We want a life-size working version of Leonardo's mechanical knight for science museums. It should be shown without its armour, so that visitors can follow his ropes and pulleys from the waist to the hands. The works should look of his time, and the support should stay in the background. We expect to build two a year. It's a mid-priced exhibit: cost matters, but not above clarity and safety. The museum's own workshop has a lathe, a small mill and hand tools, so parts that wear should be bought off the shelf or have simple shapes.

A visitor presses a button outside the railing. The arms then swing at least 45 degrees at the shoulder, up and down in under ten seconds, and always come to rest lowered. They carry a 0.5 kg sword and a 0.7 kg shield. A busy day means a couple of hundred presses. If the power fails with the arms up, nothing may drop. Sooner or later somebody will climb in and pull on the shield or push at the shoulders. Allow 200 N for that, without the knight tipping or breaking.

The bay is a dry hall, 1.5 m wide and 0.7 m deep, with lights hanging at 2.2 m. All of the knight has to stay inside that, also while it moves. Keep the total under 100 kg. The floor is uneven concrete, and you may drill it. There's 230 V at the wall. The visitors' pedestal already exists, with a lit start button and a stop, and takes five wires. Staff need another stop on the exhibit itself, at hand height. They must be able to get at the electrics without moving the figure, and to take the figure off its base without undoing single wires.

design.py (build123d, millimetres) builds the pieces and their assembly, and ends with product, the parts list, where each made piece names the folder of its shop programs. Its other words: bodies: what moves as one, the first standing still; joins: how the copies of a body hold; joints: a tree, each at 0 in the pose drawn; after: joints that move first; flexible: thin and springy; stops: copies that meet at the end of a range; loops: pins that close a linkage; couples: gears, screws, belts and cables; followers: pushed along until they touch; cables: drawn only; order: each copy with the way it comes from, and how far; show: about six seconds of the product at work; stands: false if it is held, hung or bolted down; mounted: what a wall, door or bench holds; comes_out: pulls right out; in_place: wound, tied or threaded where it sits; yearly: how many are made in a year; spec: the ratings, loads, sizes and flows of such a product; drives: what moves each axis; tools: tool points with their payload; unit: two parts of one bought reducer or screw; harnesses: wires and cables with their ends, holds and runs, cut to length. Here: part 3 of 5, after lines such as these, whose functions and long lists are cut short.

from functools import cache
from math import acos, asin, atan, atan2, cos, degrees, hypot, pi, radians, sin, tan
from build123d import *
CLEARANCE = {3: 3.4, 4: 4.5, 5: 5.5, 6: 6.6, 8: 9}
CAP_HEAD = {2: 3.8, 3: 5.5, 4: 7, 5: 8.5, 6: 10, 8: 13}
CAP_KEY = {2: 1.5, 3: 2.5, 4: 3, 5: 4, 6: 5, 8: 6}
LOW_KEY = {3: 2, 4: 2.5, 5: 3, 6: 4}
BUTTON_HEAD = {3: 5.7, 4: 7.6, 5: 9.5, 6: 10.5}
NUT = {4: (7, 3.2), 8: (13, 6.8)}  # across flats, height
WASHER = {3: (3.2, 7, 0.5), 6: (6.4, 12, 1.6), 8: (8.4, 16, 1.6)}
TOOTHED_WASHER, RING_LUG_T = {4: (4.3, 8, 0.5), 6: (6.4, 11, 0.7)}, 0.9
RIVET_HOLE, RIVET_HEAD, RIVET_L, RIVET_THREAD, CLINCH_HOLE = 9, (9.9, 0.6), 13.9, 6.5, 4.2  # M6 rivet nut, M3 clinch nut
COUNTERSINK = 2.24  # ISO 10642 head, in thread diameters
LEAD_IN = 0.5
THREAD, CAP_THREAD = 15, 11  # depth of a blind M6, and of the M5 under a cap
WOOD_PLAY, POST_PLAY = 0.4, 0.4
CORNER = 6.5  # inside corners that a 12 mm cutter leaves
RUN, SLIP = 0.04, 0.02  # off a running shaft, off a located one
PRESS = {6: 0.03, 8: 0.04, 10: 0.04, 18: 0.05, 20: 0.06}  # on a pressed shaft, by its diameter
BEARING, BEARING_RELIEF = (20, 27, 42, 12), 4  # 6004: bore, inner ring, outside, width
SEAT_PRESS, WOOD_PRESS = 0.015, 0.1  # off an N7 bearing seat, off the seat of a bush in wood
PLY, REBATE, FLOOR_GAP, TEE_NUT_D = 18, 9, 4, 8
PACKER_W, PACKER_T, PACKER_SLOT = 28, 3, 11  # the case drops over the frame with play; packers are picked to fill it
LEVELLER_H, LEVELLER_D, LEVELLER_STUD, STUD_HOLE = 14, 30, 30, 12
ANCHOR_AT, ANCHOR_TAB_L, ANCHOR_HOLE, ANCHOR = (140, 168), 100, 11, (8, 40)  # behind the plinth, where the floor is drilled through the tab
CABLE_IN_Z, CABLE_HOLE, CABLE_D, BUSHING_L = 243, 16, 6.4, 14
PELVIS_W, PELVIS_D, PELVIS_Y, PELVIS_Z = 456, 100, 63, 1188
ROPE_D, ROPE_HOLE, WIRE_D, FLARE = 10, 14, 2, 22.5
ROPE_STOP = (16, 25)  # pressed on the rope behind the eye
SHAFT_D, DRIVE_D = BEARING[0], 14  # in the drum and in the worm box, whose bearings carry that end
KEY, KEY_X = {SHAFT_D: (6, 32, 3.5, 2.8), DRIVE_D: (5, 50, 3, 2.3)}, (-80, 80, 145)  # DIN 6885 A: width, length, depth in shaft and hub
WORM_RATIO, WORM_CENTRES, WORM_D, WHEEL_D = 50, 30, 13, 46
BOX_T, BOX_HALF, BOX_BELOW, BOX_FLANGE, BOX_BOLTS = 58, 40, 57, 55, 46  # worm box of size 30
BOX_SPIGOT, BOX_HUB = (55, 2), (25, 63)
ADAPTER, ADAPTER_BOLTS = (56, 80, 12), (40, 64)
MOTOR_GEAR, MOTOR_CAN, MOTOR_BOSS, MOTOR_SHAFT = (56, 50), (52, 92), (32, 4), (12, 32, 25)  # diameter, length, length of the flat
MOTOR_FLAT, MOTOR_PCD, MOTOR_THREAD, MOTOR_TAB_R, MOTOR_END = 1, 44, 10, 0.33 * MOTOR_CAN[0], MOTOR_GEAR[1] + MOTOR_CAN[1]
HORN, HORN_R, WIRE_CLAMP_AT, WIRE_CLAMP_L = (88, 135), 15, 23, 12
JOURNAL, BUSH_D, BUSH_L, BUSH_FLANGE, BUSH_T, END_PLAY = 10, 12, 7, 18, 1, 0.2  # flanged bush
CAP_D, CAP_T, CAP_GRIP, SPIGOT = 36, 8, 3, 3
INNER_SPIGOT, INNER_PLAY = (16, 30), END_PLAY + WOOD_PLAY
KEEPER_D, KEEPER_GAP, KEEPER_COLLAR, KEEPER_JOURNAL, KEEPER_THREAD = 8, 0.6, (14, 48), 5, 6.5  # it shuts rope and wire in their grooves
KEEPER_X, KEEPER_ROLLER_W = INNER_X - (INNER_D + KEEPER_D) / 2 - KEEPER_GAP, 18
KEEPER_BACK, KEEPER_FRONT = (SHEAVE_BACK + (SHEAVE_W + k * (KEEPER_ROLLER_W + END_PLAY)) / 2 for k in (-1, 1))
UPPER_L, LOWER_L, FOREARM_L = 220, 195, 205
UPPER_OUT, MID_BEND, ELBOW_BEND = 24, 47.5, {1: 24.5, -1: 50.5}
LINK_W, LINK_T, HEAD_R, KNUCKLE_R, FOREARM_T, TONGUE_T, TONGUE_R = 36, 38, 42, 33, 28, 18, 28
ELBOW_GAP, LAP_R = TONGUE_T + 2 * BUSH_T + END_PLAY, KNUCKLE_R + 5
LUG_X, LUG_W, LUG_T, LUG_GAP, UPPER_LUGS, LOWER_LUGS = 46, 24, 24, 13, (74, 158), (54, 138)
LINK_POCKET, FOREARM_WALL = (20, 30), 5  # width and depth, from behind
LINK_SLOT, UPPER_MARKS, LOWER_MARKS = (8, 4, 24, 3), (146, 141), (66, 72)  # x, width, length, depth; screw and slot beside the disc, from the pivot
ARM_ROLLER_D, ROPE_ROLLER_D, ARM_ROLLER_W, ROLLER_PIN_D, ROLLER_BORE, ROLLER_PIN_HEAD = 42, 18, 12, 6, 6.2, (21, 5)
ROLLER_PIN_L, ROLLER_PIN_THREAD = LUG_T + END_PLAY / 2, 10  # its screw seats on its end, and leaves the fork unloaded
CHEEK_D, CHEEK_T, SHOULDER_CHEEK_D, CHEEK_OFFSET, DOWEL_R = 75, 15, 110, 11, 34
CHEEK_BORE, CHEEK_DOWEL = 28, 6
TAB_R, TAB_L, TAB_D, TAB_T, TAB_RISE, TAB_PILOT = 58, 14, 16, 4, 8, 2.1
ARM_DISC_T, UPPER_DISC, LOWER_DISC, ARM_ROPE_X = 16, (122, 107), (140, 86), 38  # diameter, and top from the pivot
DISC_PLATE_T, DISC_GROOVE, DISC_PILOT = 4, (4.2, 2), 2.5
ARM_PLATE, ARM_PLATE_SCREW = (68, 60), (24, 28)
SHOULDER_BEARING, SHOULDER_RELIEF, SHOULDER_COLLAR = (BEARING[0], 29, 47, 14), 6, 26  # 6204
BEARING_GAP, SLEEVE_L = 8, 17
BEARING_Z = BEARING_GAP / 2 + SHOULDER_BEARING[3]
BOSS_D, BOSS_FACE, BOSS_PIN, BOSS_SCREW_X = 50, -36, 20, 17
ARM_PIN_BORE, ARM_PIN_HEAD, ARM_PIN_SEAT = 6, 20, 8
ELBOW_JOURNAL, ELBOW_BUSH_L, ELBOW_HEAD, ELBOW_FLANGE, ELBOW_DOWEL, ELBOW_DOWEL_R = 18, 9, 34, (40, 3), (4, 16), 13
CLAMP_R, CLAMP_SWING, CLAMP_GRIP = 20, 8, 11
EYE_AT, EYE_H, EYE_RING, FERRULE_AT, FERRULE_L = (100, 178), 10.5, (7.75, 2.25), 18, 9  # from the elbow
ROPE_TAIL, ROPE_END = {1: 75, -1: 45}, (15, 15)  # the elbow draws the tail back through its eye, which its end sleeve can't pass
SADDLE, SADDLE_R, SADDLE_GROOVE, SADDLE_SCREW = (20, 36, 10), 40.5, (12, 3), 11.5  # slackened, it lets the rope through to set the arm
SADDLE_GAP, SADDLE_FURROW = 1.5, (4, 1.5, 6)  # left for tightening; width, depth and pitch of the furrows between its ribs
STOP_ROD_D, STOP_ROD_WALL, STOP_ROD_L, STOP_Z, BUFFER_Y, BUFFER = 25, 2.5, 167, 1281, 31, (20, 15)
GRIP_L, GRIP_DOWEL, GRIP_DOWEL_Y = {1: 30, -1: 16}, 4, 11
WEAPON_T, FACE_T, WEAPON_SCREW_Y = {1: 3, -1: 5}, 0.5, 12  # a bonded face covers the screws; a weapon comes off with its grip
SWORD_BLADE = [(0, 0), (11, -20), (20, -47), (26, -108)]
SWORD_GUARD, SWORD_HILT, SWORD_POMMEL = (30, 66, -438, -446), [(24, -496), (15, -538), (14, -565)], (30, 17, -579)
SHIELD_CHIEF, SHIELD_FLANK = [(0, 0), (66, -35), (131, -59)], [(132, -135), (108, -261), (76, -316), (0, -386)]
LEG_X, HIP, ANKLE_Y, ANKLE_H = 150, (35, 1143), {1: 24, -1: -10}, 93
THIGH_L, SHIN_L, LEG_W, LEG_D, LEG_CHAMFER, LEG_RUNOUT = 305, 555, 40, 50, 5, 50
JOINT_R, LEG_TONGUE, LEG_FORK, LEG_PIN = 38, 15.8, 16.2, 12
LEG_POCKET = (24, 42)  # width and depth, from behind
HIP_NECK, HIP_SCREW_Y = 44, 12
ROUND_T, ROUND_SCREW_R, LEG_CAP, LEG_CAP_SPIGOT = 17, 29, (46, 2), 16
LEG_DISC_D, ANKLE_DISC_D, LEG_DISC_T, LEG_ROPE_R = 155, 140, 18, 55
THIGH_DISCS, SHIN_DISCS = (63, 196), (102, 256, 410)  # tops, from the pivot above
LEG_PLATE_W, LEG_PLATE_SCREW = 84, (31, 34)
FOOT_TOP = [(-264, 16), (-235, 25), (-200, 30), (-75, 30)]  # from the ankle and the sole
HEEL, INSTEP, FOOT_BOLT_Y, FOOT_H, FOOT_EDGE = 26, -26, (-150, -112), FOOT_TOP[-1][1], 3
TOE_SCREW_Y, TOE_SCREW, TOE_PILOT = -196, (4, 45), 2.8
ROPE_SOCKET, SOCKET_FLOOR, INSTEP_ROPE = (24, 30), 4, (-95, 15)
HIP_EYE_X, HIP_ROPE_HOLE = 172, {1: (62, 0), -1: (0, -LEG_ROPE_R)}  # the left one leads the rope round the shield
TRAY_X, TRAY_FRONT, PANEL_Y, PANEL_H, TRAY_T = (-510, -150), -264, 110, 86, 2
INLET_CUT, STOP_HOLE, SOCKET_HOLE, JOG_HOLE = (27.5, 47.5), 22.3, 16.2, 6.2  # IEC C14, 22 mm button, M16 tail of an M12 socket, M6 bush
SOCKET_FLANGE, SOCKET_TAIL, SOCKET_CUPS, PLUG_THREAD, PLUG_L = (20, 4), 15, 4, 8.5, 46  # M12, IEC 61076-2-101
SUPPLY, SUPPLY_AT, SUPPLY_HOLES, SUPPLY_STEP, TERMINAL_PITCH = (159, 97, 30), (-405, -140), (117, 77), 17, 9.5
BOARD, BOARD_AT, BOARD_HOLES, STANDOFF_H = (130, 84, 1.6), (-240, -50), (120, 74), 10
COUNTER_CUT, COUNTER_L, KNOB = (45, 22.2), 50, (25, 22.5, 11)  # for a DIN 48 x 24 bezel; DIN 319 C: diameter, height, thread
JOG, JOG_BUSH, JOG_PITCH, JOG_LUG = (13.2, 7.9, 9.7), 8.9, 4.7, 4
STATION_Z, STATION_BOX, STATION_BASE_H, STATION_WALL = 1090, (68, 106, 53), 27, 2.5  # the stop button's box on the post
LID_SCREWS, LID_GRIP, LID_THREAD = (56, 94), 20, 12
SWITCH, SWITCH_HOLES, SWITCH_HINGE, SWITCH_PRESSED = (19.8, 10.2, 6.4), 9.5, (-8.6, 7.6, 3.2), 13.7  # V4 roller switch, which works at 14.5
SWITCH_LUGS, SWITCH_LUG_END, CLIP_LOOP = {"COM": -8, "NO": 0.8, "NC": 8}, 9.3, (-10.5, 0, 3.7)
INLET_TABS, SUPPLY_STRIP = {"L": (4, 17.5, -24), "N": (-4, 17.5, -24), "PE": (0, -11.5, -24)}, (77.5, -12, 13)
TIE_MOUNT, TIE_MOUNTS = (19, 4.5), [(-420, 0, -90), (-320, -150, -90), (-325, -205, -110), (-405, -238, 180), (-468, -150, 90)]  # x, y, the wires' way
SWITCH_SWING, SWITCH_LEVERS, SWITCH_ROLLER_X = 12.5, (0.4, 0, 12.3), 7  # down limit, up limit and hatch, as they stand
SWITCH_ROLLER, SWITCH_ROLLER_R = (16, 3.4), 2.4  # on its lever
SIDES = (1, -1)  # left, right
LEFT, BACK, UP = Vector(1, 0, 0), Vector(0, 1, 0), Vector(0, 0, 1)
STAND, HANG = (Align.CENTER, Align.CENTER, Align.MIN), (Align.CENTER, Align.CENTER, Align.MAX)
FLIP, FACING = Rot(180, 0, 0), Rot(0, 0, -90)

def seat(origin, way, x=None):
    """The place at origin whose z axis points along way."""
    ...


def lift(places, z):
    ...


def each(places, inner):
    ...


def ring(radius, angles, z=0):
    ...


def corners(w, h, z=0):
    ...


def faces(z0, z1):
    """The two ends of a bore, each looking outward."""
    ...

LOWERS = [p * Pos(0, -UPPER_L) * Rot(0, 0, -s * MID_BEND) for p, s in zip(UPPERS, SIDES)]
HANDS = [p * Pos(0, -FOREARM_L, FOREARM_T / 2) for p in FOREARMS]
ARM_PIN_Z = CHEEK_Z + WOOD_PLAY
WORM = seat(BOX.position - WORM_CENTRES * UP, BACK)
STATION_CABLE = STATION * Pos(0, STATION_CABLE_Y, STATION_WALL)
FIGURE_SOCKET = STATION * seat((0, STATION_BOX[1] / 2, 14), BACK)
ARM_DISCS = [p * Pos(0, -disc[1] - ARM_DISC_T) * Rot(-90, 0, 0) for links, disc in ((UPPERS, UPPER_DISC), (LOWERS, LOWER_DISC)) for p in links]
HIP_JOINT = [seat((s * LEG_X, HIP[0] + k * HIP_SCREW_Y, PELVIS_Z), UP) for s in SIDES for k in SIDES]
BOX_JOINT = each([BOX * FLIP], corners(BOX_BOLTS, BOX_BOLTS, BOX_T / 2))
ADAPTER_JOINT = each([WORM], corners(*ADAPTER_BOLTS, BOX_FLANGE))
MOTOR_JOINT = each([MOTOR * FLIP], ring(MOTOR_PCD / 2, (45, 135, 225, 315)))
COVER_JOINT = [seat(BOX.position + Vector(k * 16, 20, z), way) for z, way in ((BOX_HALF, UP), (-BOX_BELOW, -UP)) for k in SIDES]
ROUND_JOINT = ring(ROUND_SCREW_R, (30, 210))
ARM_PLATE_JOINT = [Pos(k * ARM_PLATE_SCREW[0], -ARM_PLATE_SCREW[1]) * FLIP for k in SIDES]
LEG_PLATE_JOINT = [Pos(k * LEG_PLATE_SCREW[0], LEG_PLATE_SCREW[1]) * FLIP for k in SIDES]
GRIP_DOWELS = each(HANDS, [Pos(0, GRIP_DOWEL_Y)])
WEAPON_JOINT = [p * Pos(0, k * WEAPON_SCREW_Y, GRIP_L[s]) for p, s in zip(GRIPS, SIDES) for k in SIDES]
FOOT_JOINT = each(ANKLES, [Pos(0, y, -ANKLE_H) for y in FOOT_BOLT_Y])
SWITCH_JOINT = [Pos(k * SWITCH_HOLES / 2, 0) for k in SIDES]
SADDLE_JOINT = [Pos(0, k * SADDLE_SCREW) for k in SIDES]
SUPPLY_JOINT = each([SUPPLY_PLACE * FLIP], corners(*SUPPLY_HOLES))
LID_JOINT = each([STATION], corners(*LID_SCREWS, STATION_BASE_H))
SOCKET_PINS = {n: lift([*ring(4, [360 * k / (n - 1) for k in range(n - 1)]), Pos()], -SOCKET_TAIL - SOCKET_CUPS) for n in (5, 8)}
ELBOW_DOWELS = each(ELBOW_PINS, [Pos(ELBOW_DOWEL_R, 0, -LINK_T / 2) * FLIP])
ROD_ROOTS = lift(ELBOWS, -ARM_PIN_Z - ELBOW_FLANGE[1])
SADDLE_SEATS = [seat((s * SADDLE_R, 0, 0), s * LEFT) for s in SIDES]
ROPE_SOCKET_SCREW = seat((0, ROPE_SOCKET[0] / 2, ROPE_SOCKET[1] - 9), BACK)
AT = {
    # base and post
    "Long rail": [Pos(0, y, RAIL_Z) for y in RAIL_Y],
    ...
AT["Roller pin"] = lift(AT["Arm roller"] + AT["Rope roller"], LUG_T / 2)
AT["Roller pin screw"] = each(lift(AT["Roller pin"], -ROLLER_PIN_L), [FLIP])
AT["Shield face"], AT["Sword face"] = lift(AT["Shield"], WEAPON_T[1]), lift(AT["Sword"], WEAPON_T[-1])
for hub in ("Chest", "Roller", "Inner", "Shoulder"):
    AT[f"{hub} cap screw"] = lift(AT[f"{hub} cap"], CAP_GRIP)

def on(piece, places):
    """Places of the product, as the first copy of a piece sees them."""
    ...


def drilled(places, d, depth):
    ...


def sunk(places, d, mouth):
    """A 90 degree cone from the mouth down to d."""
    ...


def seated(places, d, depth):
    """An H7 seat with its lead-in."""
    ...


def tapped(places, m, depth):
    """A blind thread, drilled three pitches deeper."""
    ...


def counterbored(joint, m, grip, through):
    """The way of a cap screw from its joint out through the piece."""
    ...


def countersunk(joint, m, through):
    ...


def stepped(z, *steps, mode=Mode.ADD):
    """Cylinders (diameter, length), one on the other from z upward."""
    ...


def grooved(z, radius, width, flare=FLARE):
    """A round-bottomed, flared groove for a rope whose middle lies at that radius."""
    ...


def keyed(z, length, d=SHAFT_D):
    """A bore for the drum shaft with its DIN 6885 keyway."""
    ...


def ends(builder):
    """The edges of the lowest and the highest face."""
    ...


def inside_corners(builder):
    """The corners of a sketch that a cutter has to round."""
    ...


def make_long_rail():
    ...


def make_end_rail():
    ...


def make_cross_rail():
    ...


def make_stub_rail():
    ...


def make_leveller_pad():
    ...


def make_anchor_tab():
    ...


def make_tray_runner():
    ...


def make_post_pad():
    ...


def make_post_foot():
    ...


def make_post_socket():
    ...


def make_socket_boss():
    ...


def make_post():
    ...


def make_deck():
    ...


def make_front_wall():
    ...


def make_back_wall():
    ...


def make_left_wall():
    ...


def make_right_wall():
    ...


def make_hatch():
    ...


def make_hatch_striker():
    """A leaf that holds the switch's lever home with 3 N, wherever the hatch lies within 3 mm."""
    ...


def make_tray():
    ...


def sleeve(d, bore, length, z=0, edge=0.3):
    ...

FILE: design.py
@cache
def make_keeper_post():
    with BuildPart() as post:
        stepped(-INNER_SPIGOT[1], (JOURNAL - SLIP, INNER_SPIGOT[1]), KEEPER_COLLAR, (KEEPER_D, KEEPER_BACK - KEEPER_COLLAR[1]),
                (KEEPER_JOURNAL - 2 * RUN, KEEPER_FRONT - KEEPER_BACK))
        chamfer(ends(post), 0.3)
        front, back = faces(-INNER_SPIGOT[1], KEEPER_FRONT)
        tapped([front], 3, KEEPER_THREAD)
        tapped([back], 5, THREAD)
    return post.part


@cache
def make_keeper_roller():
    return sleeve(KEEPER_D, KEEPER_JOURNAL, KEEPER_ROLLER_W)


# ---------------------------------------------------------------- arms


def arm_link(length, top_r, lugs, disc, marks):
    """A bar between two knuckles, with four forked roller lugs and the grooves for its disc's plate."""
    rollers = [Pos(s * LUG_X, -y) for s in SIDES for y in lugs]
    with BuildPart() as link:
        with BuildSketch() as outline:
            Circle(top_r)
            Rectangle(LINK_W, length, align=(Align.CENTER, Align.MAX))
            with Locations((0, -length)):
                Circle(KNUCKLE_R)
            fillet(inside_corners(outline), CORNER)
        extrude(amount=LINK_T / 2, both=True)
        with BuildSketch(Plane.XY.offset(LUG_GAP / 2), Plane.XY.offset(-LUG_T / 2)) as cheeks:
            Rectangle(LINK_W, length, align=(Align.CENTER, Align.MAX))
            with Locations(*[(0, -y) for y in lugs]):
                SlotCenterToCenter(2 * LUG_X, LUG_W)
            fillet(inside_corners(cheeks), CORNER)
        extrude(amount=(LUG_T - LUG_GAP) / 2)
        seated(lift(rollers, LUG_T / 2), ROLLER_PIN_D, LUG_T)
        with Locations(*[(0, -disc[1] - ARM_DISC_T - DISC_PLATE_T / 2, s * LINK_T / 2) for s in SIDES]):
            Box(LINK_W, DISC_GROOVE[0], 2 * DISC_GROOVE[1], mode=Mode.SUBTRACT)
        with BuildSketch(Plane.XY.offset(-LINK_T / 2)):
            with Locations((0, -length / 2)):
                SlotOverall(length - 96, LINK_POCKET[0], rotation=90)
        extrude(amount=LINK_POCKET[1], mode=Mode.SUBTRACT)
        with BuildSketch(Plane.XY.offset(LINK_T / 2)):
            with Locations((LINK_SLOT[0], -marks[1])):
                SlotOverall(LINK_SLOT[2], LINK_SLOT[1], rotation=90)
        extrude(amount=-LINK_SLOT[3], mode=Mode.SUBTRACT)
        screw = [Pos(0, -marks[0], LINK_T / 2)]
        drilled(screw, 3, LINK_T)  # M3
        sunk(screw, 3, COUNTERSINK * 3)
    return link.part


@cache
def make_upper_arm_link():
    blank = arm_link(UPPER_L, HEAD_R, UPPER_LUGS, UPPER_DISC, UPPER_MARKS)
    with BuildPart() as link:
        add(blank)
        seated([Pos(0, 0, LINK_T / 2)], SHOULDER_BEARING[2] - SEAT_PRESS, LINK_T / 2 + BEARING_Z)
        drilled([Pos(0, 0, LINK_T / 2)], SHOULDER_BEARING[2] - SHOULDER_RELIEF, LINK_T)
        seated(ring(DOWEL_R, [a + s * TAB_RISE for a in (90, 270) for s in SIDES], LINK_T / 2), CHEEK_DOWEL, LINK_T)  # a pair for each hand of arm
        with Locations(*SADDLE_SEATS):
            Box(HEAD_R, LINK_T, HEAD_R, align=STAND, mode=Mode.SUBTRACT)
        tapped(each(SADDLE_SEATS, SADDLE_JOINT), 5, 12)
        tapped(SADDLE_SEATS, 3, 11)
        drilled([Pos(0, -UPPER_L)], 2 * LAP_R, LINK_T)  # half lap
        seated([Pos(0, -UPPER_L, LINK_T / 2)], JOURNAL, LINK_T)
        for z, width in ((0, CLEARANCE[6]), (CLAMP_GRIP, WASHER[6][1] + 1)):  # a clamp slot for each hand of arm
            with BuildSketch(Plane.XY.offset(z)):
                for s in SIDES:
                    SlotArc(CenterArc((0, -UPPER_L), CLAMP_R, 270 + s * MID_BEND - CLAMP_SWING + 1, 2 * CLAMP_SWING - 2, mode=Mode.PRIVATE), width)
            extrude(amount=LINK_T / 2, dir=UP, mode=Mode.SUBTRACT)
    return link.part


@cache
def make_lower_arm_link():
    blank = arm_link(LOWER_L, KNUCKLE_R, LOWER_LUGS, LOWER_DISC, LOWER_MARKS)
    with BuildPart() as link:
        add(blank)
        drilled([FLIP], 2 * LAP_R, LINK_T)  # half lap
        drilled([Pos(0, -CLAMP_R)], 6, LINK_T)  # M6
        with BuildSketch(Plane.YZ):
            with Locations((-LOWER_L - CORNER, 0)):
                RectangleRounded(2 * (KNUCKLE_R + 4 + CORNER), ELBOW_GAP, CORNER)
        extrude(amount=KNUCKLE_R, both=True, mode=Mode.SUBTRACT)
        seated(faces(-LINK_T / 2, 0), JOURNAL, LINK_T)
        seated(each([Pos(0, -LOWER_L)], faces(-LINK_T / 2, LINK_T / 2)), ELBOW_JOURNAL, LINK_T)
        drilled([p.inverse() * q for p, q in zip(LOWERS, ELBOW_DOWELS)], ELBOW_DOWEL[0] + 0.1, LINK_T / 2)  # one for each hand of arm
    return link.part


@cache
def make_forearm():
    with BuildPart() as forearm:
        with BuildSketch() as outline:
            Circle(TONGUE_R)
            with Locations((0, -FOREARM_L / 2)):
                SlotCenterToCenter(FOREARM_L, LINK_W, rotation=90)
            fillet(inside_corners(outline), CORNER)
        extrude(amount=FOREARM_T / 2, both=True)
        drilled(faces(-FOREARM_T / 2, FOREARM_T / 2), 2 * KNUCKLE_R + 4, (FOREARM_T - TONGUE_T) / 2)
        seated(faces(-TONGUE_T / 2, TONGUE_T / 2), ELBOW_JOURNAL + 2 * BUSH_T, TONGUE_T)
        with BuildSketch(Plane.XY.offset(-FOREARM_T / 2)):
            for start, end in ((KNUCKLE_R + 8, EYE_AT[0] - 7), (EYE_AT[0] + 7, EYE_AT[1] - 7)):
                with Locations((0, -(start + end) / 2)):
                    RectangleRounded(LINK_W - 2 * FOREARM_WALL, end - start, CORNER)
        extrude(amount=FOREARM_T - FOREARM_WALL, mode=Mode.SUBTRACT)
        tapped([seat((s * LINK_W / 2, -y, 0), s * LEFT) for s in SIDES for y in EYE_AT], 4, 12)
        counterbored([Pos(0, -FOREARM_L, FOREARM_T / 2) * FLIP], 6, 20, FOREARM_T)
        seated(on("Forearm", GRIP_DOWELS[:1]), GRIP_DOWEL, 8)
    return forearm.part


@cache
def make_shoulder_pin():
    bore, collar, journal = BEARING[0], -BOSS_FACE - BEARING_Z, 2 * BEARING_Z + SLEEVE_L - 0.5
    with BuildPart() as pin:
        stepped(-BOSS_PIN, (bore + PRESS[bore], BOSS_PIN), (SHOULDER_COLLAR, collar), (bore - SLIP, journal))
        chamfer(ends(pin), LEAD_IN)
        tapped([Pos(0, 0, collar + journal)], 5, CAP_THREAD)
    return pin.part


@cache
def make_shoulder_sleeve():
    return sleeve(SHOULDER_COLLAR, BEARING[0] + 0.1, SLEEVE_L)


@cache
def make_pin_spacer():
    return sleeve(SHOULDER_COLLAR, BEARING[0] + 0.1, BEARING_GAP)


@cache
def make_bearing_spacer():
    return sleeve(SHOULDER_BEARING[2] - 0.1, SHOULDER_BEARING[2] - SHOULDER_RELIEF, BEARING_GAP)


@cache
def make_shoulder_cheek():
    with BuildPart() as cheek:
        with Locations((CHEEK_OFFSET, 0)):
            Cylinder(SHOULDER_CHEEK_D / 2, CHEEK_T, align=STAND)
        chamfer(ends(cheek), 1)
        drilled([FLIP], CHEEK_BORE, CHEEK_T)
        drilled(each(ring(DOWEL_R, (90, 270)), [FLIP]), CHEEK_DOWEL - WOOD_PRESS, 7)
        drilled([Pos(TAB_R, 0) * FLIP], TAB_PILOT, CHEEK_T)
    return cheek.part


@cache
def make_shoulder_tab():
    small, large = 5.5, TAB_D / 2
    rise = Vector(0, 1).rotate(Axis.Z, -degrees(asin((large - small) / TAB_L)))
    with BuildPart() as tab:
        with BuildSketch():
            Circle(small)
            with Locations((-TAB_L, 0)):
                Circle(large)
            Polygon(*[(x + r * rise.X, s * r * rise.Y) for x, r, s in ((0, small, 1), (-TAB_L, large, 1), (-TAB_L, large, -1), (0, small, -1))], align=None)
        extrude(amount=TAB_T)
        drilled([FLIP], CLEARANCE[3], TAB_T)
        sunk([Pos(0, 0, TAB_T)], CLEARANCE[3], 6)
    return tab.part


@cache
def make_rope_saddle():
    """It stands clear of the link, so both screws, at 2 N m, press its ribs into the rope. A third passes between the strands."""
    width, depth, pitch = SADDLE_FURROW
    with BuildPart() as saddle:
        Box(*SADDLE, align=STAND)
        Box(SADDLE[0], *SADDLE_GROOVE, align=STAND, mode=Mode.SUBTRACT)
        with BuildSketch():
            with GridLocations(pitch, 0, 3, 1):
                SlotOverall(SADDLE_GROOVE[0] - LEAD_IN, width, rotation=90)
        extrude(amount=SADDLE_GROOVE[1] + depth, mode=Mode.SUBTRACT)
        countersunk(SADDLE_JOINT, 5, SADDLE[2])
        countersunk([Pos()], 3, SADDLE[2])
    return saddle.part


@cache
def make_arm_pin():
    """Pressed in from behind. The cap's screw clamps the pin alone, so the lap and the wooden cheeks stay free."""
    head, tight, free = ARM_PIN_Z - LINK_T / 2, JOURNAL + PRESS[JOURNAL], JOURNAL - RUN
    with BuildPart() as pin:
        stepped(-ARM_PIN_Z, (ARM_PIN_HEAD, head), (tight, ARM_PIN_SEAT), (free, 2 * ARM_PIN_Z - head - ARM_PIN_SEAT))
        with Locations((0, 0, ARM_PIN_SEAT - LINK_T / 2)):
            Cone(tight / 2, free / 2, 0.3, align=STAND)  # lead-in
        chamfer(ends(pin), 0.3)
        Hole(ARM_PIN_BORE / 2)
    return pin.part


@cache
def make_elbow_pin():
    """Welded to the stop rod and pressed in from behind: both cheeks of the fork bear the rod, and a dowel aims it."""
    head, tight, free = ARM_PIN_Z - LINK_T / 2, ELBOW_JOURNAL + PRESS[ELBOW_JOURNAL], ELBOW_JOURNAL - RUN
    with BuildPart() as pin:
        stepped(-ARM_PIN_Z - ELBOW_FLANGE[1], ELBOW_FLANGE, (ELBOW_HEAD, head), (tight, ARM_PIN_SEAT), (free, LINK_T - ARM_PIN_SEAT - END_PLAY))
        with Locations((0, 0, ARM_PIN_SEAT - LINK_T / 2)):
            Cone(tight / 2, free / 2, 0.3, align=STAND)  # lead-in
        chamfer(ends(pin), LEAD_IN)
        stepped(0, (JOURNAL - RUN, ARM_PIN_Z))
        chamfer(pin.edges().group_by(Axis.Z)[-1], LEAD_IN)
        tapped([Pos(0, 0, ARM_PIN_Z)], 5, CAP_THREAD)
        seated([Pos(ELBOW_DOWEL_R, 0, -LINK_T / 2)], ELBOW_DOWEL[0], ELBOW_DOWEL[1] / 2 + 1)
    return pin.part


@cache
def make_arm_cheek():
    return sleeve(CHEEK_D, JOURNAL + WOOD_PLAY / 2, CHEEK_T, edge=1)


@cache
def make_rear_arm_cheek():
    return sleeve(CHEEK_D, ARM_PIN_HEAD + WOOD_PLAY, CHEEK_T, edge=1)


@cache
def make_rear_elbow_cheek():
    return sleeve(CHEEK_D, ELBOW_HEAD + WOOD_PLAY, CHEEK_T, edge=1)


@cache
def make_arm_cap_nut():
    with BuildPart() as cap:
        stepped(0, (CAP_D, CAP_T + 2))
        chamfer(ends(cap), LEAD_IN)
        Hole(5 / 2)  # M5
    return cap.part


@cache
def make_stop_rod():
    with BuildPart() as rod:
        stepped(-STOP_ROD_D, (STOP_ROD_D, STOP_ROD_L + STOP_ROD_D))
        Hole(STOP_ROD_D / 2 - STOP_ROD_WALL)
        split(bisect_by=Plane(on("Stop rod", ROD_ROOTS)[0]), keep=Keep.BOTTOM)
    return rod.part


@cache
def make_arm_roller():
    blank = sleeve(ARM_ROLLER_D, ROLLER_BORE, ARM_ROLLER_W, -ARM_ROLLER_W / 2, LEAD_IN)
    with BuildPart() as roller:
        add(blank)
        grooved(0, ARM_ROLLER_D / 2 - 0.5, ARM_ROLLER_W / 2)
    return roller.part


@cache
def make_rope_roller():
    return sleeve(ROPE_ROLLER_D, ROLLER_BORE, ARM_ROLLER_W, -ARM_ROLLER_W / 2, LEAD_IN)


@cache
def make_roller_pin():
    """Slides through both lugs and the roller by hand; a screw from behind keeps it in."""
    with BuildPart() as pin:
        stepped(-ROLLER_PIN_L, (ROLLER_PIN_D - RUN, ROLLER_PIN_L), ROLLER_PIN_HEAD)
        chamfer(ends(pin), 0.3)
        tapped([Pos(0, 0, -ROLLER_PIN_L) * FLIP], 4, ROLLER_PIN_THREAD)
    return pin.part


def limb_disc(d, thick, bar, rope_holes, joint):
    """A wooden disc, slotted from behind to slide on a bar (width, depth, corner)."""
    with BuildPart() as disc:
        stepped(0, (d, thick))
        chamfer(ends(disc), 1)
        with BuildSketch():
            with Locations((0, -bar[1] / 2)):
                RectangleRounded(bar[0] + WOOD_PLAY, d, 3.5, align=(Align.CENTER, Align.MIN))
            if not bar[2]:
                with Locations(*[(s * (bar[0] / 2 - 2), 2 - bar[1] / 2) for s in SIDES]):
                    Circle(3.5)  # room for the bar's sharp corners
        extrude(amount=thick, mode=Mode.SUBTRACT)
        drilled([Pos(x, y, thick) for x, y in rope_holes], ROPE_HOLE, thick)
        drilled(joint, DISC_PILOT, thick - 4)
    return disc.part


def arm_disc(d):
    return limb_disc(d, ARM_DISC_T, (LINK_W, LINK_T, 0), [(s * ARM_ROPE_X, 0) for s in SIDES], ARM_PLATE_JOINT)


@cache
def make_upper_arm_disc():
    return arm_disc(UPPER_DISC[0])


@cache
def make_lower_arm_disc():
    return arm_disc(LOWER_DISC[0])


def disc_plate(width, front, back, bar, joint):
    """A fork that slides into the bar's grooves; screwed to its disc, it closes the ring."""
    with BuildPart() as plate:
        with BuildSketch():
            with Locations((0, (front + back) / 2)):
                RectangleRounded(width, back - front, 6)
            with Locations((0, bar[1] / 2 + 0.2)):
                Rectangle(bar[0] - 2 * DISC_GROOVE[1] + 0.4, back - front, align=(Align.CENTER, Align.MAX), mode=Mode.SUBTRACT)
        extrude(amount=-DISC_PLATE_T)
        drilled(lift(joint, DISC_PLATE_T), 4.2, DISC_PLATE_T)
    return plate.part


@cache
def make_arm_disc_plate():
    return disc_plate(ARM_PLATE[0], -ARM_PLATE[1] / 2, ARM_PLATE[1] / 2, (LINK_T, LINK_W), on("Arm disc plate", each(ARM_DISCS[:1], ARM_PLATE_JOINT)))


def grip(name, side, thread):
    i = SIDES.index(side)
    hand = on(name, [HANDS[i] * FLIP])
    with BuildPart() as block:
        stepped(-LINK_W, (LINK_W, LINK_W + GRIP_L[side]))
        split(bisect_by=Plane(hand[0]), keep=Keep.BOTTOM)  # the mitre sets the weapon plumb
        tapped(hand, 6, thread)
        tapped(on(name, WEAPON_JOINT[2 * i:2 * i + 2]), 4, thread)
        seated(on(name, [GRIP_DOWELS[i] * FLIP]), GRIP_DOWEL, 8)
    return block.part


@cache
def make_shield_grip():
    return grip("Shield grip", 1, 12)


@cache
def make_sword_grip():
    return grip("Sword grip", -1, 2 * GRIP_L[-1])  # tapped through


def sword_outline():
    blade, guard, top, bottom = SWORD_GUARD
    with BuildSketch(mode=Mode.PRIVATE) as outline:
        with BuildLine():
            point = ThreePointArc(*SWORD_BLADE[:3])
            TangentArc(*SWORD_BLADE[2:], tangent=point % 1)
            Polyline(SWORD_BLADE[3], (blade, top), (guard, top), (guard, bottom), (blade, bottom), SWORD_HILT[0])
            ThreePointArc(*SWORD_HILT)
            Line(SWORD_HILT[2], (0, SWORD_POMMEL[2]))
            mirror(about=Plane.YZ)
        make_face()
        fillet([v for v in outline.vertices() if abs(v.X) > guard - 1 or v.Y > -1], 3)  # a blunt point and guard
        with Locations((0, SWORD_POMMEL[2])):
            Ellipse(*SWORD_POMMEL[:2])
    return outline.sketch


def shield_outline():
    with BuildSketch(mode=Mode.PRIVATE) as outline:
        with BuildLine():
            ThreePointArc(*SHIELD_CHIEF)
            ThreePointArc(SHIELD_CHIEF[2], *SHIELD_FLANK[:2])
            ThreePointArc(*SHIELD_FLANK[1:])
            mirror(about=Plane.YZ)
        make_face()
        fillet([v for v in outline.vertices() if abs(v.Y - SHIELD_FLANK[1][1]) > 1], 3)
    return outline.sketch


@cache
def make_sword():
    with BuildPart() as sword:
        extrude(sword_outline(), WEAPON_T[-1], dir=UP)
        countersunk(on("Sword", WEAPON_JOINT[2:]), 4, WEAPON_T[-1])
    return sword.part


@cache
def make_shield():
    with BuildPart() as shield:
        extrude(shield_outline(), WEAPON_T[1], dir=UP)
        countersunk(on("Shield", WEAPON_JOINT[:2]), 4, WEAPON_T[1])
    return shield.part


@cache
def make_sword_face():
    with BuildPart() as face:
        extrude(sword_outline(), FACE_T, dir=UP)
    return face.part


@cache
def make_shield_face():
    with BuildPart() as face:
        extrude(shield_outline(), FACE_T, dir=UP)
    return face.part


# ---------------------------------------------------------------- legs


def leg_tongue():
    """Thins the knuckle at the origin to a tongue, and bores it for its pin."""
    drilled([seat((s * LEG_W / 2, 0, 0), s * LEFT) for s in SIDES], 2 * JOINT_R + 3, (LEG_W - LEG_TONGUE) / 2)
    seated([seat((s * LEG_TONGUE / 2, 0, 0), s * LEFT) for s in SIDES], LEG_PIN + 0.1, LEG_TONGUE)


def leg_bar(length, discs, forks):
    """A chamfered bar between two knuckles, hollow from behind, with the grooves for its discs' plates."""
    with BuildPart() as bar:
        with BuildSketch(Plane.YZ) as outline:
            with Locations((0, 0), (0, -length)):
                Circle(JOINT_R)
            Rectangle(LEG_D, length, align=(Align.CENTER, Align.MAX))
            fillet(inside_corners(outline), 12)
        extrude(amount=LEG_W / 2, both=True)
        for z in forks:
            with BuildSketch(Plane.XZ):
                with Locations((0, z)):
                    RectangleRounded(LEG_FORK, 2 * (JOINT_R + CORNER), CORNER)
            extrude(amount=JOINT_R, both=True, mode=Mode.SUBTRACT)
            cheeks = each([Pos(0, 0, z) * Rot(0, 90, 0)], faces(-LEG_W / 2, LEG_W / 2))
            seated(cheeks, LEG_PIN, LEG_W / 2)
            drilled(each(cheeks, ROUND_JOINT), 3, LEG_W / 2)  # M3
        run = length - 2 * LEG_RUNOUT
        for s in SIDES:  # stopped chamfers, which end in the cutter's cone
            with Locations(*[seat((s * LEG_W / 2, k * LEG_D / 2, -length / 2), s * LEFT) for k in SIDES]):
                Box(LEG_CHAMFER * 2**0.5, run, LEG_CHAMFER * 2**0.5, rotation=(0, 45, 0), mode=Mode.SUBTRACT)
                with Locations((0, run / 2), (0, -run / 2)):
                    Cone(0, LEG_CHAMFER, LEG_CHAMFER, align=HANG, mode=Mode.SUBTRACT)
        with Locations(*[(s * LEG_W / 2, 0, -top - LEG_DISC_T - DISC_PLATE_T / 2) for s in SIDES for top in discs]):
            Box(2 * DISC_GROOVE[1], LEG_D, DISC_GROOVE[0], mode=Mode.SUBTRACT)
        with BuildSketch(Plane.XZ.offset(-LEG_D / 2)):
            with Locations((0, -length / 2)):
                SlotOverall(run, LEG_POCKET[0], rotation=90)
        extrude(amount=LEG_POCKET[1], mode=Mode.SUBTRACT)
    return bar.part


@cache
def make_thigh():
    return leg_bar(THIGH_L, THIGH_DISCS, (0, -THIGH_L))


@cache
def make_shin():
    blank = leg_bar(SHIN_L, SHIN_DISCS, (-SHIN_L,))
    with BuildPart() as shin:
        add(blank)
        leg_tongue()
    return shin.part


@cache
def make_hip_lug():
    with BuildPart() as lug:
        with BuildSketch(Plane.YZ) as outline:
            Circle(JOINT_R)
            Rectangle(HIP_NECK, PELVIS_Z - HIP[1], align=(Align.CENTER, Align.MIN))
            fillet(inside_corners(outline), 9)
        extrude(amount=LEG_W / 2, both=True)
        leg_tongue()
        tapped(on("Hip lug", HIP_JOINT[:2]), 6, THREAD)
    return lug.part

@cache
def make_foot():
    toe, rise, ball, arch = ((y, z - ANKLE_H) for y, z in FOOT_TOP)
    with BuildPart() as foot:
        with BuildSketch(Plane.YZ) as outline:
            with BuildLine():
                ThreePointArc(toe, rise, ball)
                Polyline(ball, arch, (INSTEP, arch[1] + 10), (INSTEP, 0), (HEEL, 0), (HEEL, -ANKLE_H), (toe[0], -ANKLE_H), toe)
            make_face()
            Circle(JOINT_R)
            fillet(inside_corners(outline), 16)
            fillet(outline.vertices().sort_by_distance(arch)[0], 100)
        extrude(amount=LEG_W / 2, both=True)
        flanks = foot.edges().group_by(Axis.X)
        fillet(flanks[0] + flanks[-1], FOOT_EDGE)
        leg_tongue()
        under_socket, plain = on("Foot", FOOT_JOINT[:2])
        drilled(lift([under_socket], FOOT_H), CLEARANCE[6], FOOT_H)
        counterbored([plain], 6, 20, FOOT_H)
        toe_screw = on("Foot", AT["Toe screw"][:1])
        drilled(toe_screw, CLEARANCE[TOE_SCREW[0]], FOOT_H)
        sunk(toe_screw, CLEARANCE[TOE_SCREW[0]], 2 * TOE_SCREW[0])
    return foot.part


@cache
def make_leg_round():
    blank = sleeve(2 * JOINT_R, LEG_CAP_SPIGOT, ROUND_T, edge=1)
    with BuildPart() as wheel:
        add(blank)
        countersunk(ROUND_JOINT, 3, ROUND_T)
    return wheel.part


@cache
def make_leg_cap():
    with BuildPart() as cap:
        stepped(0.3 - ROUND_T, (LEG_CAP_SPIGOT - 0.1, ROUND_T - 0.3), LEG_CAP)
        chamfer(ends(cap), LEAD_IN)
    return cap.part


def leg_disc(d, rope_hole):
    return limb_disc(d, LEG_DISC_T, (LEG_W, LEG_D, LEG_CHAMFER), [rope_hole], LEG_PLATE_JOINT)


@cache
def make_leg_disc():
    return leg_disc(LEG_DISC_D, (0, -LEG_ROPE_R))


@cache
def make_left_hip_disc():
    return leg_disc(LEG_DISC_D, HIP_ROPE_HOLE[1])


@cache
def make_ankle_disc():
    return leg_disc(ANKLE_DISC_D, (0, -LEG_ROPE_R))


@cache
def make_leg_disc_plate():
    return disc_plate(LEG_PLATE_W, -LEG_D / 2 + LEG_CHAMFER, LEG_PLATE_SCREW[1] + 12, (LEG_W, LEG_D), LEG_PLATE_JOINT)


@cache
def make_rope_socket():
    with BuildPart() as socket:
        stepped(0, ROPE_SOCKET)
        chamfer(ends(socket), 1)
        counterbored([Pos()], 6, SOCKET_FLOOR, ROPE_SOCKET[1])
        drilled([ROPE_SOCKET_SCREW], 5, ROPE_SOCKET[0] / 2)  # M5
    return socket.part


# ---------------------------------------------------------------- bought parts


def hexagon(flats, z, height, mode=Mode.ADD):
    with BuildSketch(Plane.XY.offset(z), mode=Mode.PRIVATE) as outline:
        RegularPolygon(flats / 2, 6, major_radius=False)
    extrude(outline.sketch, height, mode=mode)


def cross_recess(z, size):
    with Locations((0, 0, z)):
        Box(size, 0.7, 1.4, align=HANG, mode=Mode.SUBTRACT)
        Box(0.7, size, 1.4, align=HANG, mode=Mode.SUBTRACT)


@cache
def make_cap_screw(m, length):  # ISO 4762
    with BuildPart() as screw:
        stepped(-length, (m, length), (CAP_HEAD[m], m))
        chamfer(ends(screw), m / 10)
        hexagon(CAP_KEY[m], m, -0.55 * m, Mode.SUBTRACT)
    return screw.part


@cache
def make_countersunk_screw(m, length):  # ISO 10642
    with BuildPart() as screw:
        stepped(-length, (m, length))
        Cone(m / 2, COUNTERSINK * m / 2, (COUNTERSINK - 1) * m / 2, align=HANG)
        hexagon(LOW_KEY[m], 0, -0.44 * m, Mode.SUBTRACT)
    return screw.part


@cache
def make_button_screw(m, length):  # ISO 7380
    with BuildPart() as screw:
        stepped(-length, (m, length), (BUTTON_HEAD[m], 0.55 * m))
        fillet(screw.edges().group_by(Axis.Z)[-1], 0.45 * m)
        hexagon(LOW_KEY[m], 0.55 * m, -0.33 * m, Mode.SUBTRACT)
    return screw.part


@cache
def make_set_screw(m, length):  # ISO 4026
    with BuildPart() as screw:
        stepped(-length, (m, length))
        chamfer(screw.edges().group_by(Axis.Z)[0], 0.6)
        hexagon(m / 2, 0, -3, Mode.SUBTRACT)
    return screw.part


@cache
def make_post_bolt():  # ISO 4017 M8x20
    with BuildPart() as bolt:
        stepped(-20, (8, 20))
        hexagon(NUT[8][0], 0, 5.3)
    return bolt.part


@cache
def make_disc_screw():  # pan head 3.5 x 13
    with BuildPart() as screw:
        stepped(-10.2, (3.5, 10.2), (6.6, 2.9))
        fillet(screw.edges().group_by(Axis.Z)[-1], 1.1)
        with Locations((0, 0, -10.2)):
            Cone(0.35, 1.75, 2.8, align=HANG)
        cross_recess(2.9, 3.6)
    return screw.part


@cache
def make_wood_screw(d, length):
    point = 1.2 * d
    with BuildPart() as screw:
        stepped(point - length, (d, length - point))
        Cone(d / 2, d, d / 2, align=HANG)
        with Locations((0, 0, point - length)):
            Cone(0.1, d / 2, point, align=HANG)
        cross_recess(0, d - 0.2)
    return screw.part


@cache
def make_nut(m):  # ISO 4032
    with BuildPart() as nut:
        hexagon(NUT[m][0], 0, NUT[m][1])
        Hole(m / 2)
    return nut.part


@cache
def make_washer(m):  # ISO 7089
    with BuildPart() as washer:
        stepped(0, WASHER[m][1:])
        Hole(WASHER[m][0] / 2)
    return washer.part


@cache
def make_toothed_washer(m):  # DIN 6797 A, pressed flat
    with BuildPart() as washer:
        stepped(0, TOOTHED_WASHER[m][1:])
        Hole(TOOTHED_WASHER[m][0] / 2)
        with PolarLocations(TOOTHED_WASHER[m][1] / 2, 8):
            Hole(m / 5)
    return washer.part


@cache
def make_rivet_nut():  # drawn before its neck is folded
    with BuildPart() as nut:
        stepped(-RIVET_L, (RIVET_HOLE - 0.1, RIVET_L), RIVET_HEAD)
        Hole(6 / 2)
        stepped(RIVET_THREAD - RIVET_L, (7.2, RIVET_L), mode=Mode.SUBTRACT)
    return nut.part


@cache
def make_clinch_nut():
    with BuildPart() as nut:
        stepped(-0.9, (CLINCH_HOLE, 0.9), (6.3, 1.5))
        Hole(3 / 2)
    return nut.part


@cache
def make_dowel(d, length):  # ISO 2338
    with BuildPart() as dowel:
        stepped(0, (d, length))
        chamfer(ends(dowel), d / 10)
    return dowel.part


@cache
def make_key(shaft):
    width, length, *_ = KEY[shaft]
    with BuildPart() as key:
        with BuildSketch():
            SlotOverall(length, width)
        extrude(amount=width)
        chamfer(ends(key), 0.3)
    return key.part


@cache
def make_inner_ring(bearing=BEARING):
    return sleeve(bearing[1], bearing[0], bearing[3])


@cache
def make_outer_ring(bearing=BEARING):
    return sleeve(bearing[2], bearing[1] + 0.2, bearing[3])


@cache
def make_bush(bore=JOURNAL, length=BUSH_L):
    with BuildPart() as bush:
        stepped(BUSH_T - length, (bore + 2 * BUSH_T, length - BUSH_T), (bore + BUSH_FLANGE - JOURNAL, BUSH_T))
        chamfer(bush.edges().group_by(Axis.Z)[0], 0.45)
        Hole(bore / 2)
    return bush.part


@cache
def make_eye_screw():
    with BuildPart() as eye:
        stepped(-10, (4, 10), (9, 3))
        with Locations((0, 0, EYE_H)):
            Torus(*EYE_RING, rotation=(0, 90, 0))
    return eye.part


@cache
def make_rope_tie():
    with BuildPart() as tie:
        with BuildSketch():
            SlotCenterToCenter(ROPE_D, ROPE_D + 3)
            with Locations((ROPE_D + 3, 0)):
                Rectangle(5, 6)
            SlotCenterToCenter(ROPE_D, ROPE_D, mode=Mode.SUBTRACT)
        extrude(amount=2.4, both=True)
    return tie.part


@cache
def make_wire_clamp():
    blank = sleeve(15, 2 * WIRE_D + 0.3, WIRE_CLAMP_L, -WIRE_CLAMP_L / 2, 1)
    with BuildPart() as clamp:
        add(blank)
        with Locations(seat((-6, 0, 0), -LEFT)):
            Cylinder(2.5, 3.5, align=STAND)
    return clamp.part


@cache
def make_wire_ferrule():  # EN 13411-3, as pressed
    with BuildPart() as ferrule:
        with BuildSketch():
            SlotCenterToCenter(WIRE_D, 2 * WIRE_D, rotation=90)
            SlotCenterToCenter(WIRE_D, WIRE_D, rotation=90, mode=Mode.SUBTRACT)
        extrude(amount=FERRULE_L / 2, both=True)
    return ferrule.part


@cache
def make_rope_end_sleeve():
    return sleeve(ROPE_END[0], ROPE_D, ROPE_END[1], edge=LEAD_IN)


@cache
def make_rope_stop():
    return sleeve(ROPE_STOP[0], ROPE_D, ROPE_STOP[1])


@cache
def make_stop_rod_plug():
    with BuildPart() as plug:
        stepped(-13, (STOP_ROD_D - 2 * STOP_ROD_WALL, 13), (STOP_ROD_D, 4))
        fillet(plug.edges().group_by(Axis.Z)[-1], 3.5)
        stepped(-13, (15, 13), mode=Mode.SUBTRACT)
    return plug.part


@cache
def make_buffer():
    with BuildPart() as buffer:
        stepped(-18, (6, 18))
        Cone(BUFFER[0] / 2, 8.4, BUFFER[1], align=STAND)
        fillet(buffer.edges().group_by(Axis.Z)[-1], 1.2)
    return buffer.part


@cache
def make_leveller():
    with BuildPart() as foot:
        stepped(-LEVELLER_H, (LEVELLER_D, 5), (20, 2), (10, 7 + LEVELLER_STUD))
        chamfer(ends(foot), 0.8)
        hexagon(17, 0, -7)
    return foot.part


@cache
def make_floor_anchor():  # drawn from the floor up; 70 more of it are bonded into the floor
    with BuildPart() as anchor:
        stepped(0, ANCHOR)
        chamfer(anchor.edges().group_by(Axis.Z)[-1], 0.8)
    return anchor.part


@cache
def make_packer():
    with BuildPart() as packer:
        with BuildSketch():
            RectangleRounded(PACKER_W, PACKER_W, 3)
            with Locations((PACKER_W / 2, 0)):
                SlotCenterToCenter(PACKER_W, PACKER_SLOT, mode=Mode.SUBTRACT)
        extrude(amount=PACKER_T)
    return packer.part


@cache
def make_tray_knob():
    d, height, thread = KNOB
    with BuildPart() as knob:
        with Locations((0, 0, height - d / 2)):
            Sphere(d / 2)
        split(bisect_by=Plane.XY)
        drilled([FLIP], 6, thread)
    return knob.part


@cache
def make_tee_nut():
    with BuildPart() as nut:
        stepped(-7.7, (TEE_NUT_D, 7.7), (19, 1.3))  # its prongs are sunk in the wood
        Hole(6 / 2)
    return nut.part


@cache
def make_worm_box():
    """Its z is the output axis; x runs back along the worm."""
    worm = on("Worm box", [WORM])[0]
    with BuildPart() as box:
        with BuildSketch():
            with Locations((0, (BOX_HALF - BOX_BELOW) / 2)):
                RectangleRounded(2 * BOX_HALF, BOX_HALF + BOX_BELOW, 8)
        extrude(amount=BOX_T / 2, both=True)
        Cylinder((BOX_SPIGOT[0] - RUN) / 2, BOX_T + 2 * BOX_SPIGOT[1])
        with Locations(worm * Pos(0, 0, BOX_FLANGE)):
            Cylinder(20, BOX_FLANGE - BOX_HALF, align=HANG)
            Box(*ADAPTER[:2], 8, align=HANG)
            Cylinder(MOTOR_BOSS[0] / 2, 3, align=STAND)
        Cylinder(WHEEL_D / 2 + 3, 26, mode=Mode.SUBTRACT)  # oil room
        Cylinder(BOX_HUB[0] / 2 + 0.1, BOX_HUB[1], mode=Mode.SUBTRACT)
        drilled(lift([worm], BOX_FLANGE + 3), 18.2, BOX_FLANGE + BOX_HALF - 3)
        tapped(on("Worm box", BOX_JOINT), 6, 11)
        drilled(on("Worm box", ADAPTER_JOINT), 5, 8)
        drilled(on("Worm box", COVER_JOINT), 4, 9)
    return box.part


@cache
def make_worm_wheel():
    with BuildPart() as wheel:
        stepped(-BOX_HUB[1] / 2, BOX_HUB)  # hollow output shaft
        Cylinder(WHEEL_D / 2, 16)
        Cylinder(18, 25.8)
        keyed(-BOX_HUB[1] / 2, BOX_HUB[1], DRIVE_D)
    return wheel.part


@cache
def make_worm():
    d, length, _ = MOTOR_SHAFT
    with BuildPart() as worm:
        stepped(6.1 - BOX_HALF, (18, 12), (WORM_D, 44), (18, 32))
        with BuildSketch(Plane.XY.offset(BOX_FLANGE + ADAPTER[2])):
            Circle((d + SLIP) / 2)
            split(bisect_by=Plane.YZ.offset((d + SLIP) / 2 - MOTOR_FLAT), keep=Keep.BOTTOM)
        extrude(amount=-length - 1, mode=Mode.SUBTRACT)
    return worm.part


@cache
def make_motor_gearbox():
    d, length = MOTOR_GEAR
    with BuildPart() as box:
        stepped(-length, MOTOR_GEAR)
        chamfer(ends(box), 0.4)
        with BuildSketch(Plane.XY.offset(-MOTOR_THREAD - 1), Plane.XY.offset(2 - length)):
            Circle(d / 2)
            Circle(d / 2 - 0.4, mode=Mode.SUBTRACT)
        extrude(amount=0.5, mode=Mode.SUBTRACT)  # seams
        stepped(0, MOTOR_BOSS)
        drilled(on("Motor gearbox", MOTOR_JOINT), 5, MOTOR_THREAD)
        Cylinder(MOTOR_SHAFT[0] / 2 + 0.1, 2 * MOTOR_THREAD, mode=Mode.SUBTRACT)
    return box.part


@cache
def make_motor():
    d, length = MOTOR_CAN
    with BuildPart() as motor:
        stepped(-MOTOR_END, MOTOR_CAN)
        fillet(motor.edges().group_by(Axis.Z)[0], 0.03 * d)
        stepped(0.15 * length - MOTOR_END, (d + 0.16, 0.6 * length))  # flux ring
        stepped(-MOTOR_END - 2, (0.32 * d, 2))  # rear bearing
        with Locations(*[(s * MOTOR_TAB_R, 0, -MOTOR_END) for s in SIDES]):
            Box(0.5, 0.09 * d, 6, align=HANG)  # terminals
    return motor.part


@cache
def make_motor_shaft():
    d, length, flat = MOTOR_SHAFT
    with BuildPart() as shaft:
        stepped(-MOTOR_THREAD, (d, MOTOR_THREAD + length))
        chamfer(shaft.edges().group_by(Axis.Z)[-1], 0.4)
        with Locations((d - MOTOR_FLAT, 0, length)):
            Box(d, d, flat, align=HANG, mode=Mode.SUBTRACT)
    return shaft.part


@cache
def make_microswitch():
    with BuildPart() as switch:
        with Locations((0, 2.2)):
            Box(*SWITCH, align=STAND)
        with Locations(*[(x, 3.2 - SWITCH_LUG_END, SWITCH[2] / 2) for x in SWITCH_LUGS.values()]):
            Box(0.5, 6.4, 3.2)
        drilled(lift(SWITCH_JOINT, SWITCH[2]), 2.35, SWITCH[2])
        with Locations(SWITCH_HINGE):
            Cylinder(0.65, 3.8, mode=Mode.SUBTRACT)
    return switch.part


@cache
def make_microswitch_lever():
    with BuildPart() as lever:
        with Locations(Rot(0, 0, SWITCH_SWING)):
            Cylinder(0.6, 3.6)
            with Locations((8, 0)):
                Box(16, 0.3, 3.6)
            with Locations((16, 2, 1.65), (16, 2, -1.65)):
                Box(2, 4.3, 0.3)
            with Locations(SWITCH_ROLLER):
                Cylinder(SWITCH_ROLLER_R, 3)
    return lever.part


@cache
def make_power_supply():
    length, width, height = SUPPLY
    with BuildPart() as supply:
        Box(length, width, 1.5, align=STAND)
        with Locations((-SUPPLY_STEP / 2, 0)):
            Box(length - SUPPLY_STEP, width, height, align=STAND)
            with Locations((0, 0, height)), GridLocations(8, 8, 16, 10):
                Cylinder(2.5, 2, mode=Mode.SUBTRACT)  # vents
        with Locations(((length - SUPPLY_STEP) / 2 - 1, SUPPLY_STRIP[1])):
            Box(SUPPLY_STEP - 2, 7 * TERMINAL_PITCH, height - 13, align=STAND)
            with GridLocations(0, TERMINAL_PITCH, 1, 8):
                Box(SUPPLY_STEP - 2, 1.5, height - 5, align=STAND)
        drilled(on("Power supply", SUPPLY_JOINT), 3, 3)
    return supply.part


def snaps(width):
    """Two barbs behind the panel's cut-out."""
    with BuildSketch(Plane.XZ, mode=Mode.PRIVATE) as barbs:
        Polygon((width / 2 - 0.5, -TRAY_T - 7), (width / 2 + 0.6, -TRAY_T - 0.1), (width / 2 - 0.5, -TRAY_T - 0.1), align=None)
        mirror(about=Plane.YZ)
    extrude(barbs.sketch, 4, both=True)


@cache
def make_mains_inlet():
    width, height = INLET_CUT
    with BuildPart() as inlet:
        with BuildSketch():
            RectangleRounded(width + 3.5, height + 4, 2)
        extrude(amount=3)
        Box(width - 0.4, height - 0.4, 24, align=HANG)
        with BuildSketch(Plane.XY.offset(3)):
            with Locations((0, -13.5)):
                Polygon((-12.3, -8.3), (12.3, -8.3), (12.3, 3.3), (7.3, 8.3), (-7.3, 8.3), (-12.3, 3.3), align=None)  # IEC C14
        extrude(amount=-16.5, mode=Mode.SUBTRACT)
        with Locations((-7, -15.5, -14), (7, -15.5, -14), (0, -11.5, -14)):
            Box(2, 4, 15.5, align=STAND)
        with Locations((0, 14, 3)):
            Box(17.6, 12.6, 4, rotation=(0, 9, 0))  # rocker
        with Locations((0, 0.3, 3)):
            Box(23, 7, 1)  # fuse drawer
        with Locations(*INLET_TABS.values()):
            Box(0.8, 4.8, 8, align=HANG)  # earth, and the switch's two outputs
        snaps(width)
    return inlet.part


@cache
def make_stop_button():
    with BuildPart() as button:
        stepped(-13, (22, 13), (29.5, 11), (18, 9), (40, 19))
        fillet(button.edges().group_by(Axis.Z)[-1], 9)
    return button.part


@cache
def make_stop_button_nut():
    return sleeve(29, 22, 6, -STATION_WALL - 6)


@cache
def make_stop_button_contacts():
    with BuildPart() as contacts:
        with Locations((0, 0, -13)):
            Box(29.5, 29.5, 6, align=HANG)
        with Locations((0, 0, -19)):
            Box(9.7, 38, 28, align=HANG)
    return contacts.part


def box_half(height):
    """Half of the stop button's box, open toward height, with a pillar in each corner."""
    width, length, _ = STATION_BOX
    floor = STATION_WALL if height > 0 else -STATION_WALL
    with BuildPart() as half:
        with BuildSketch():
            RectangleRounded(width, length, 6)
        extrude(amount=height)
        with BuildSketch(Plane.XY.offset(floor)):
            Rectangle(width - 2 * STATION_WALL, length - 22)
            Rectangle(width - 22, length - 2 * STATION_WALL)
        extrude(amount=height, mode=Mode.SUBTRACT)
    return half.part


@cache
def make_stop_box():
    half = box_half(STATION_BASE_H)
    with BuildPart() as box:
        add(half)
        for places, d in ((AT["Stop box screw"], CLEARANCE[4]), ([STATION_CABLE], CABLE_HOLE), ([FIGURE_SOCKET], SOCKET_HOLE)):
            drilled(on("Stop box", places), d, STATION_WALL)
        drilled(on("Stop box", LID_JOINT), 3, LID_THREAD)
    return box.part


@cache
def make_stop_box_lid():
    half = box_half(STATION_BASE_H - STATION_BOX[2])
    with BuildPart() as lid:
        add(half)
        Hole(STOP_HOLE / 2)
        drilled(corners(*LID_SCREWS), CLEARANCE[3], STATION_BOX[2])
        drilled(corners(*LID_SCREWS), CAP_HEAD[3] + 1, STATION_BOX[2] - STATION_BASE_H - LID_GRIP)
    return lid.part


@cache
def make_panel_socket(pins):
    with BuildPart() as socket:
        stepped(-SOCKET_TAIL, (16, SOCKET_TAIL), SOCKET_FLANGE)
        seated([Pos(0, 0, SOCKET_FLANGE[1])], 12, PLUG_THREAD + 0.5)
        with Locations(*SOCKET_PINS[pins]):
            Cylinder(0.6, SOCKET_CUPS, align=STAND)
    return socket.part


@cache
def make_plug():
    with BuildPart() as body:
        stepped(-PLUG_THREAD, (12, PLUG_THREAD), (20, 14), (19, PLUG_L - 24), (15, 10))
        fillet(body.edges().group_by(Axis.Z)[-1], 3)
    return body.part


@cache
def make_socket_nut():
    with BuildPart() as nut:
        hexagon(19, 0, 3)
        Hole(16 / 2)
    return nut.part


@cache
def make_jog_switch():
    with BuildPart() as switch:
        stepped(-TRAY_T, (6, JOG_BUSH), (3, 10.5))
        fillet(switch.edges().group_by(Axis.Z)[-1], 1)
        with Locations((0, 0, -TRAY_T)):
            Box(*JOG, align=HANG)
        with Locations((0, 0, -TRAY_T - JOG[2])), GridLocations(JOG_PITCH, 0, 3, 1):
            Box(0.8, 2, JOG_LUG, align=HANG)
    return switch.part


@cache
def make_jog_switch_nut():
    with BuildPart() as nut:
        hexagon(8, 0, 2)
        Hole(6 / 2)
    return nut.part


@cache
def make_cable_gland():
    with BuildPart() as gland:
        stepped(-7, (12, 13), (14.4, 15))
        fillet(gland.edges().group_by(Axis.Z)[-1], 3)
        hexagon(15, 0, 5)
        hexagon(15, 6, 7.5)
        Hole(CABLE_D / 2)  # as closed on its cable
    return gland.part


@cache
def make_cable_bushing():
    with BuildPart() as bushing:
        stepped(-BUSHING_L, (CABLE_HOLE, BUSHING_L), (CABLE_HOLE + 3, 1.5))
        Hole(CABLE_HOLE / 2 - 1)
    return bushing.part


@cache
def make_cable_clip(bore):
    """Its origin is at the screw."""
    with BuildPart() as clip:
        with BuildSketch(Plane.XZ):
            with Locations((-2.75, 1.2)):
                Rectangle(15.5, 2.4)
            with Locations(CLIP_LOOP[::2]):
                Circle(3.7)
                Circle(bore / 2, mode=Mode.SUBTRACT)
        extrude(amount=5, both=True)
        Hole(2.2)
    return clip.part


@cache
def make_tie_mount():
    size, height = TIE_MOUNT
    with BuildPart() as mount:
        Box(size, size, 1.5, align=STAND)
        Box(10, 6, height, align=STAND)
        with Locations((0, 0, 1.5)):
            Box(4, 6, 1.8, align=STAND, mode=Mode.SUBTRACT)
    return mount.part


@cache
def make_standoff():
    with BuildPart() as standoff:
        hexagon(5.5, 0, STANDOFF_H)
        Hole(3 / 2)
    return standoff.part


@cache
def make_cycle_counter():
    width, height = COUNTER_CUT
    with BuildPart() as counter:
        Box(48, 24, 4, align=STAND)
        Box(width - 0.4, height - 0.4, COUNTER_L, align=HANG)
        with Locations((0, 0, 4)):
            Box(30, 8, 1, align=HANG, mode=Mode.SUBTRACT)  # window
        snaps(width)
    return counter.part


# ---------------------------------------------------------------- assembly


def standing(name):
    return each([FACING], AT[name])


if __name__ == "__main__":
    assembly = Compound(children=[
        *[place * make_long_rail() for place in standing("Long rail")],  # Long rail
        *[place * make_end_rail() for place in standing("End rail")],  # End rail
        *[place * make_cross_rail() for place in standing("Cross rail")],  # Cross rail
        *[place * make_stub_rail() for place in standing("Stub rail")],  # Stub rail
        *[place * make_rivet_nut() for place in standing("Rivet nut")],  # Rivet nut
        *[place * make_leveller_pad() for place in standing("Leveller pad")],  # Leveller pad
        *[place * make_leveller() for place in standing("Leveller")],  # Leveller
        *[place * make_anchor_tab() for place in standing("Anchor tab")],  # Anchor tab
        *[place * make_floor_anchor() for place in standing("Floor anchor")],  # Floor anchor
        *[place * make_washer(8) for place in standing("Anchor washer")],  # Anchor washer
        *[place * make_nut(8) for place in standing("Anchor nut")],  # Anchor nut
        *[place * make_tray_runner() for place in standing("Tray runner")],  # Tray runner
        *[place * make_post_pad() for place in standing("Post pad")],  # Post pad
        *[place * make_post_foot() for place in standing("Post foot")],  # Post foot
        *[place * make_post_socket() for place in standing("Post socket")],  # Post socket
        *[place * make_socket_boss() for place in standing("Socket boss")],  # Socket boss
        *[place * make_post() for place in standing("Post")],  # Post
        *[place * make_washer(8) for place in standing("Post washer")],  # Post washer
        *[place * make_post_bolt() for place in standing("Post bolt")],  # Post bolt
        *[place * make_set_screw(8, 10) for place in standing("Post set screw")],  # Post set screw
        *[place * make_cable_bushing() for place in standing("Cable bushing")],  # Cable bushing
        *[place * make_cable_gland() for place in standing("Post gland")],  # Post gland
        *[place * make_deck() for place in standing("Deck")],  # Deck
        *[place * make_front_wall() for place in standing("Front wall")],  # Front wall
        *[place * make_back_wall() for place in standing("Back wall")],  # Back wall
        *[place * make_left_wall() for place in standing("Left wall")],  # Left wall
        *[place * make_right_wall() for place in standing("Right wall")],  # Right wall
        *[place * make_hatch() for place in standing("Hatch")],  # Hatch
        *[place * make_hatch_striker() for place in standing("Hatch striker")],  # Hatch striker
        *[place * make_disc_screw() for place in standing("Striker screw")],  # Striker screw
        *[place * make_packer() for place in standing("Packer")],  # Packer
        *[place * make_countersunk_screw(6, 35) for place in standing("Case screw")],  # Case screw
        *[place * make_tee_nut() for place in standing("Tee nut")],  # Tee nut
        *[place * make_tray() for place in standing("Tray")],  # Tray
        *[place * make_button_screw(6, 8) for place in standing("Tray screw")],  # Tray screw
        *[place * make_tray_knob() for place in standing("Tray knob")],  # Tray knob
        *[place * make_button_screw(6, 10) for place in standing("Knob screw")],  # Knob screw
        *[place * make_power_supply() for place in standing("Power supply")],  # Power supply
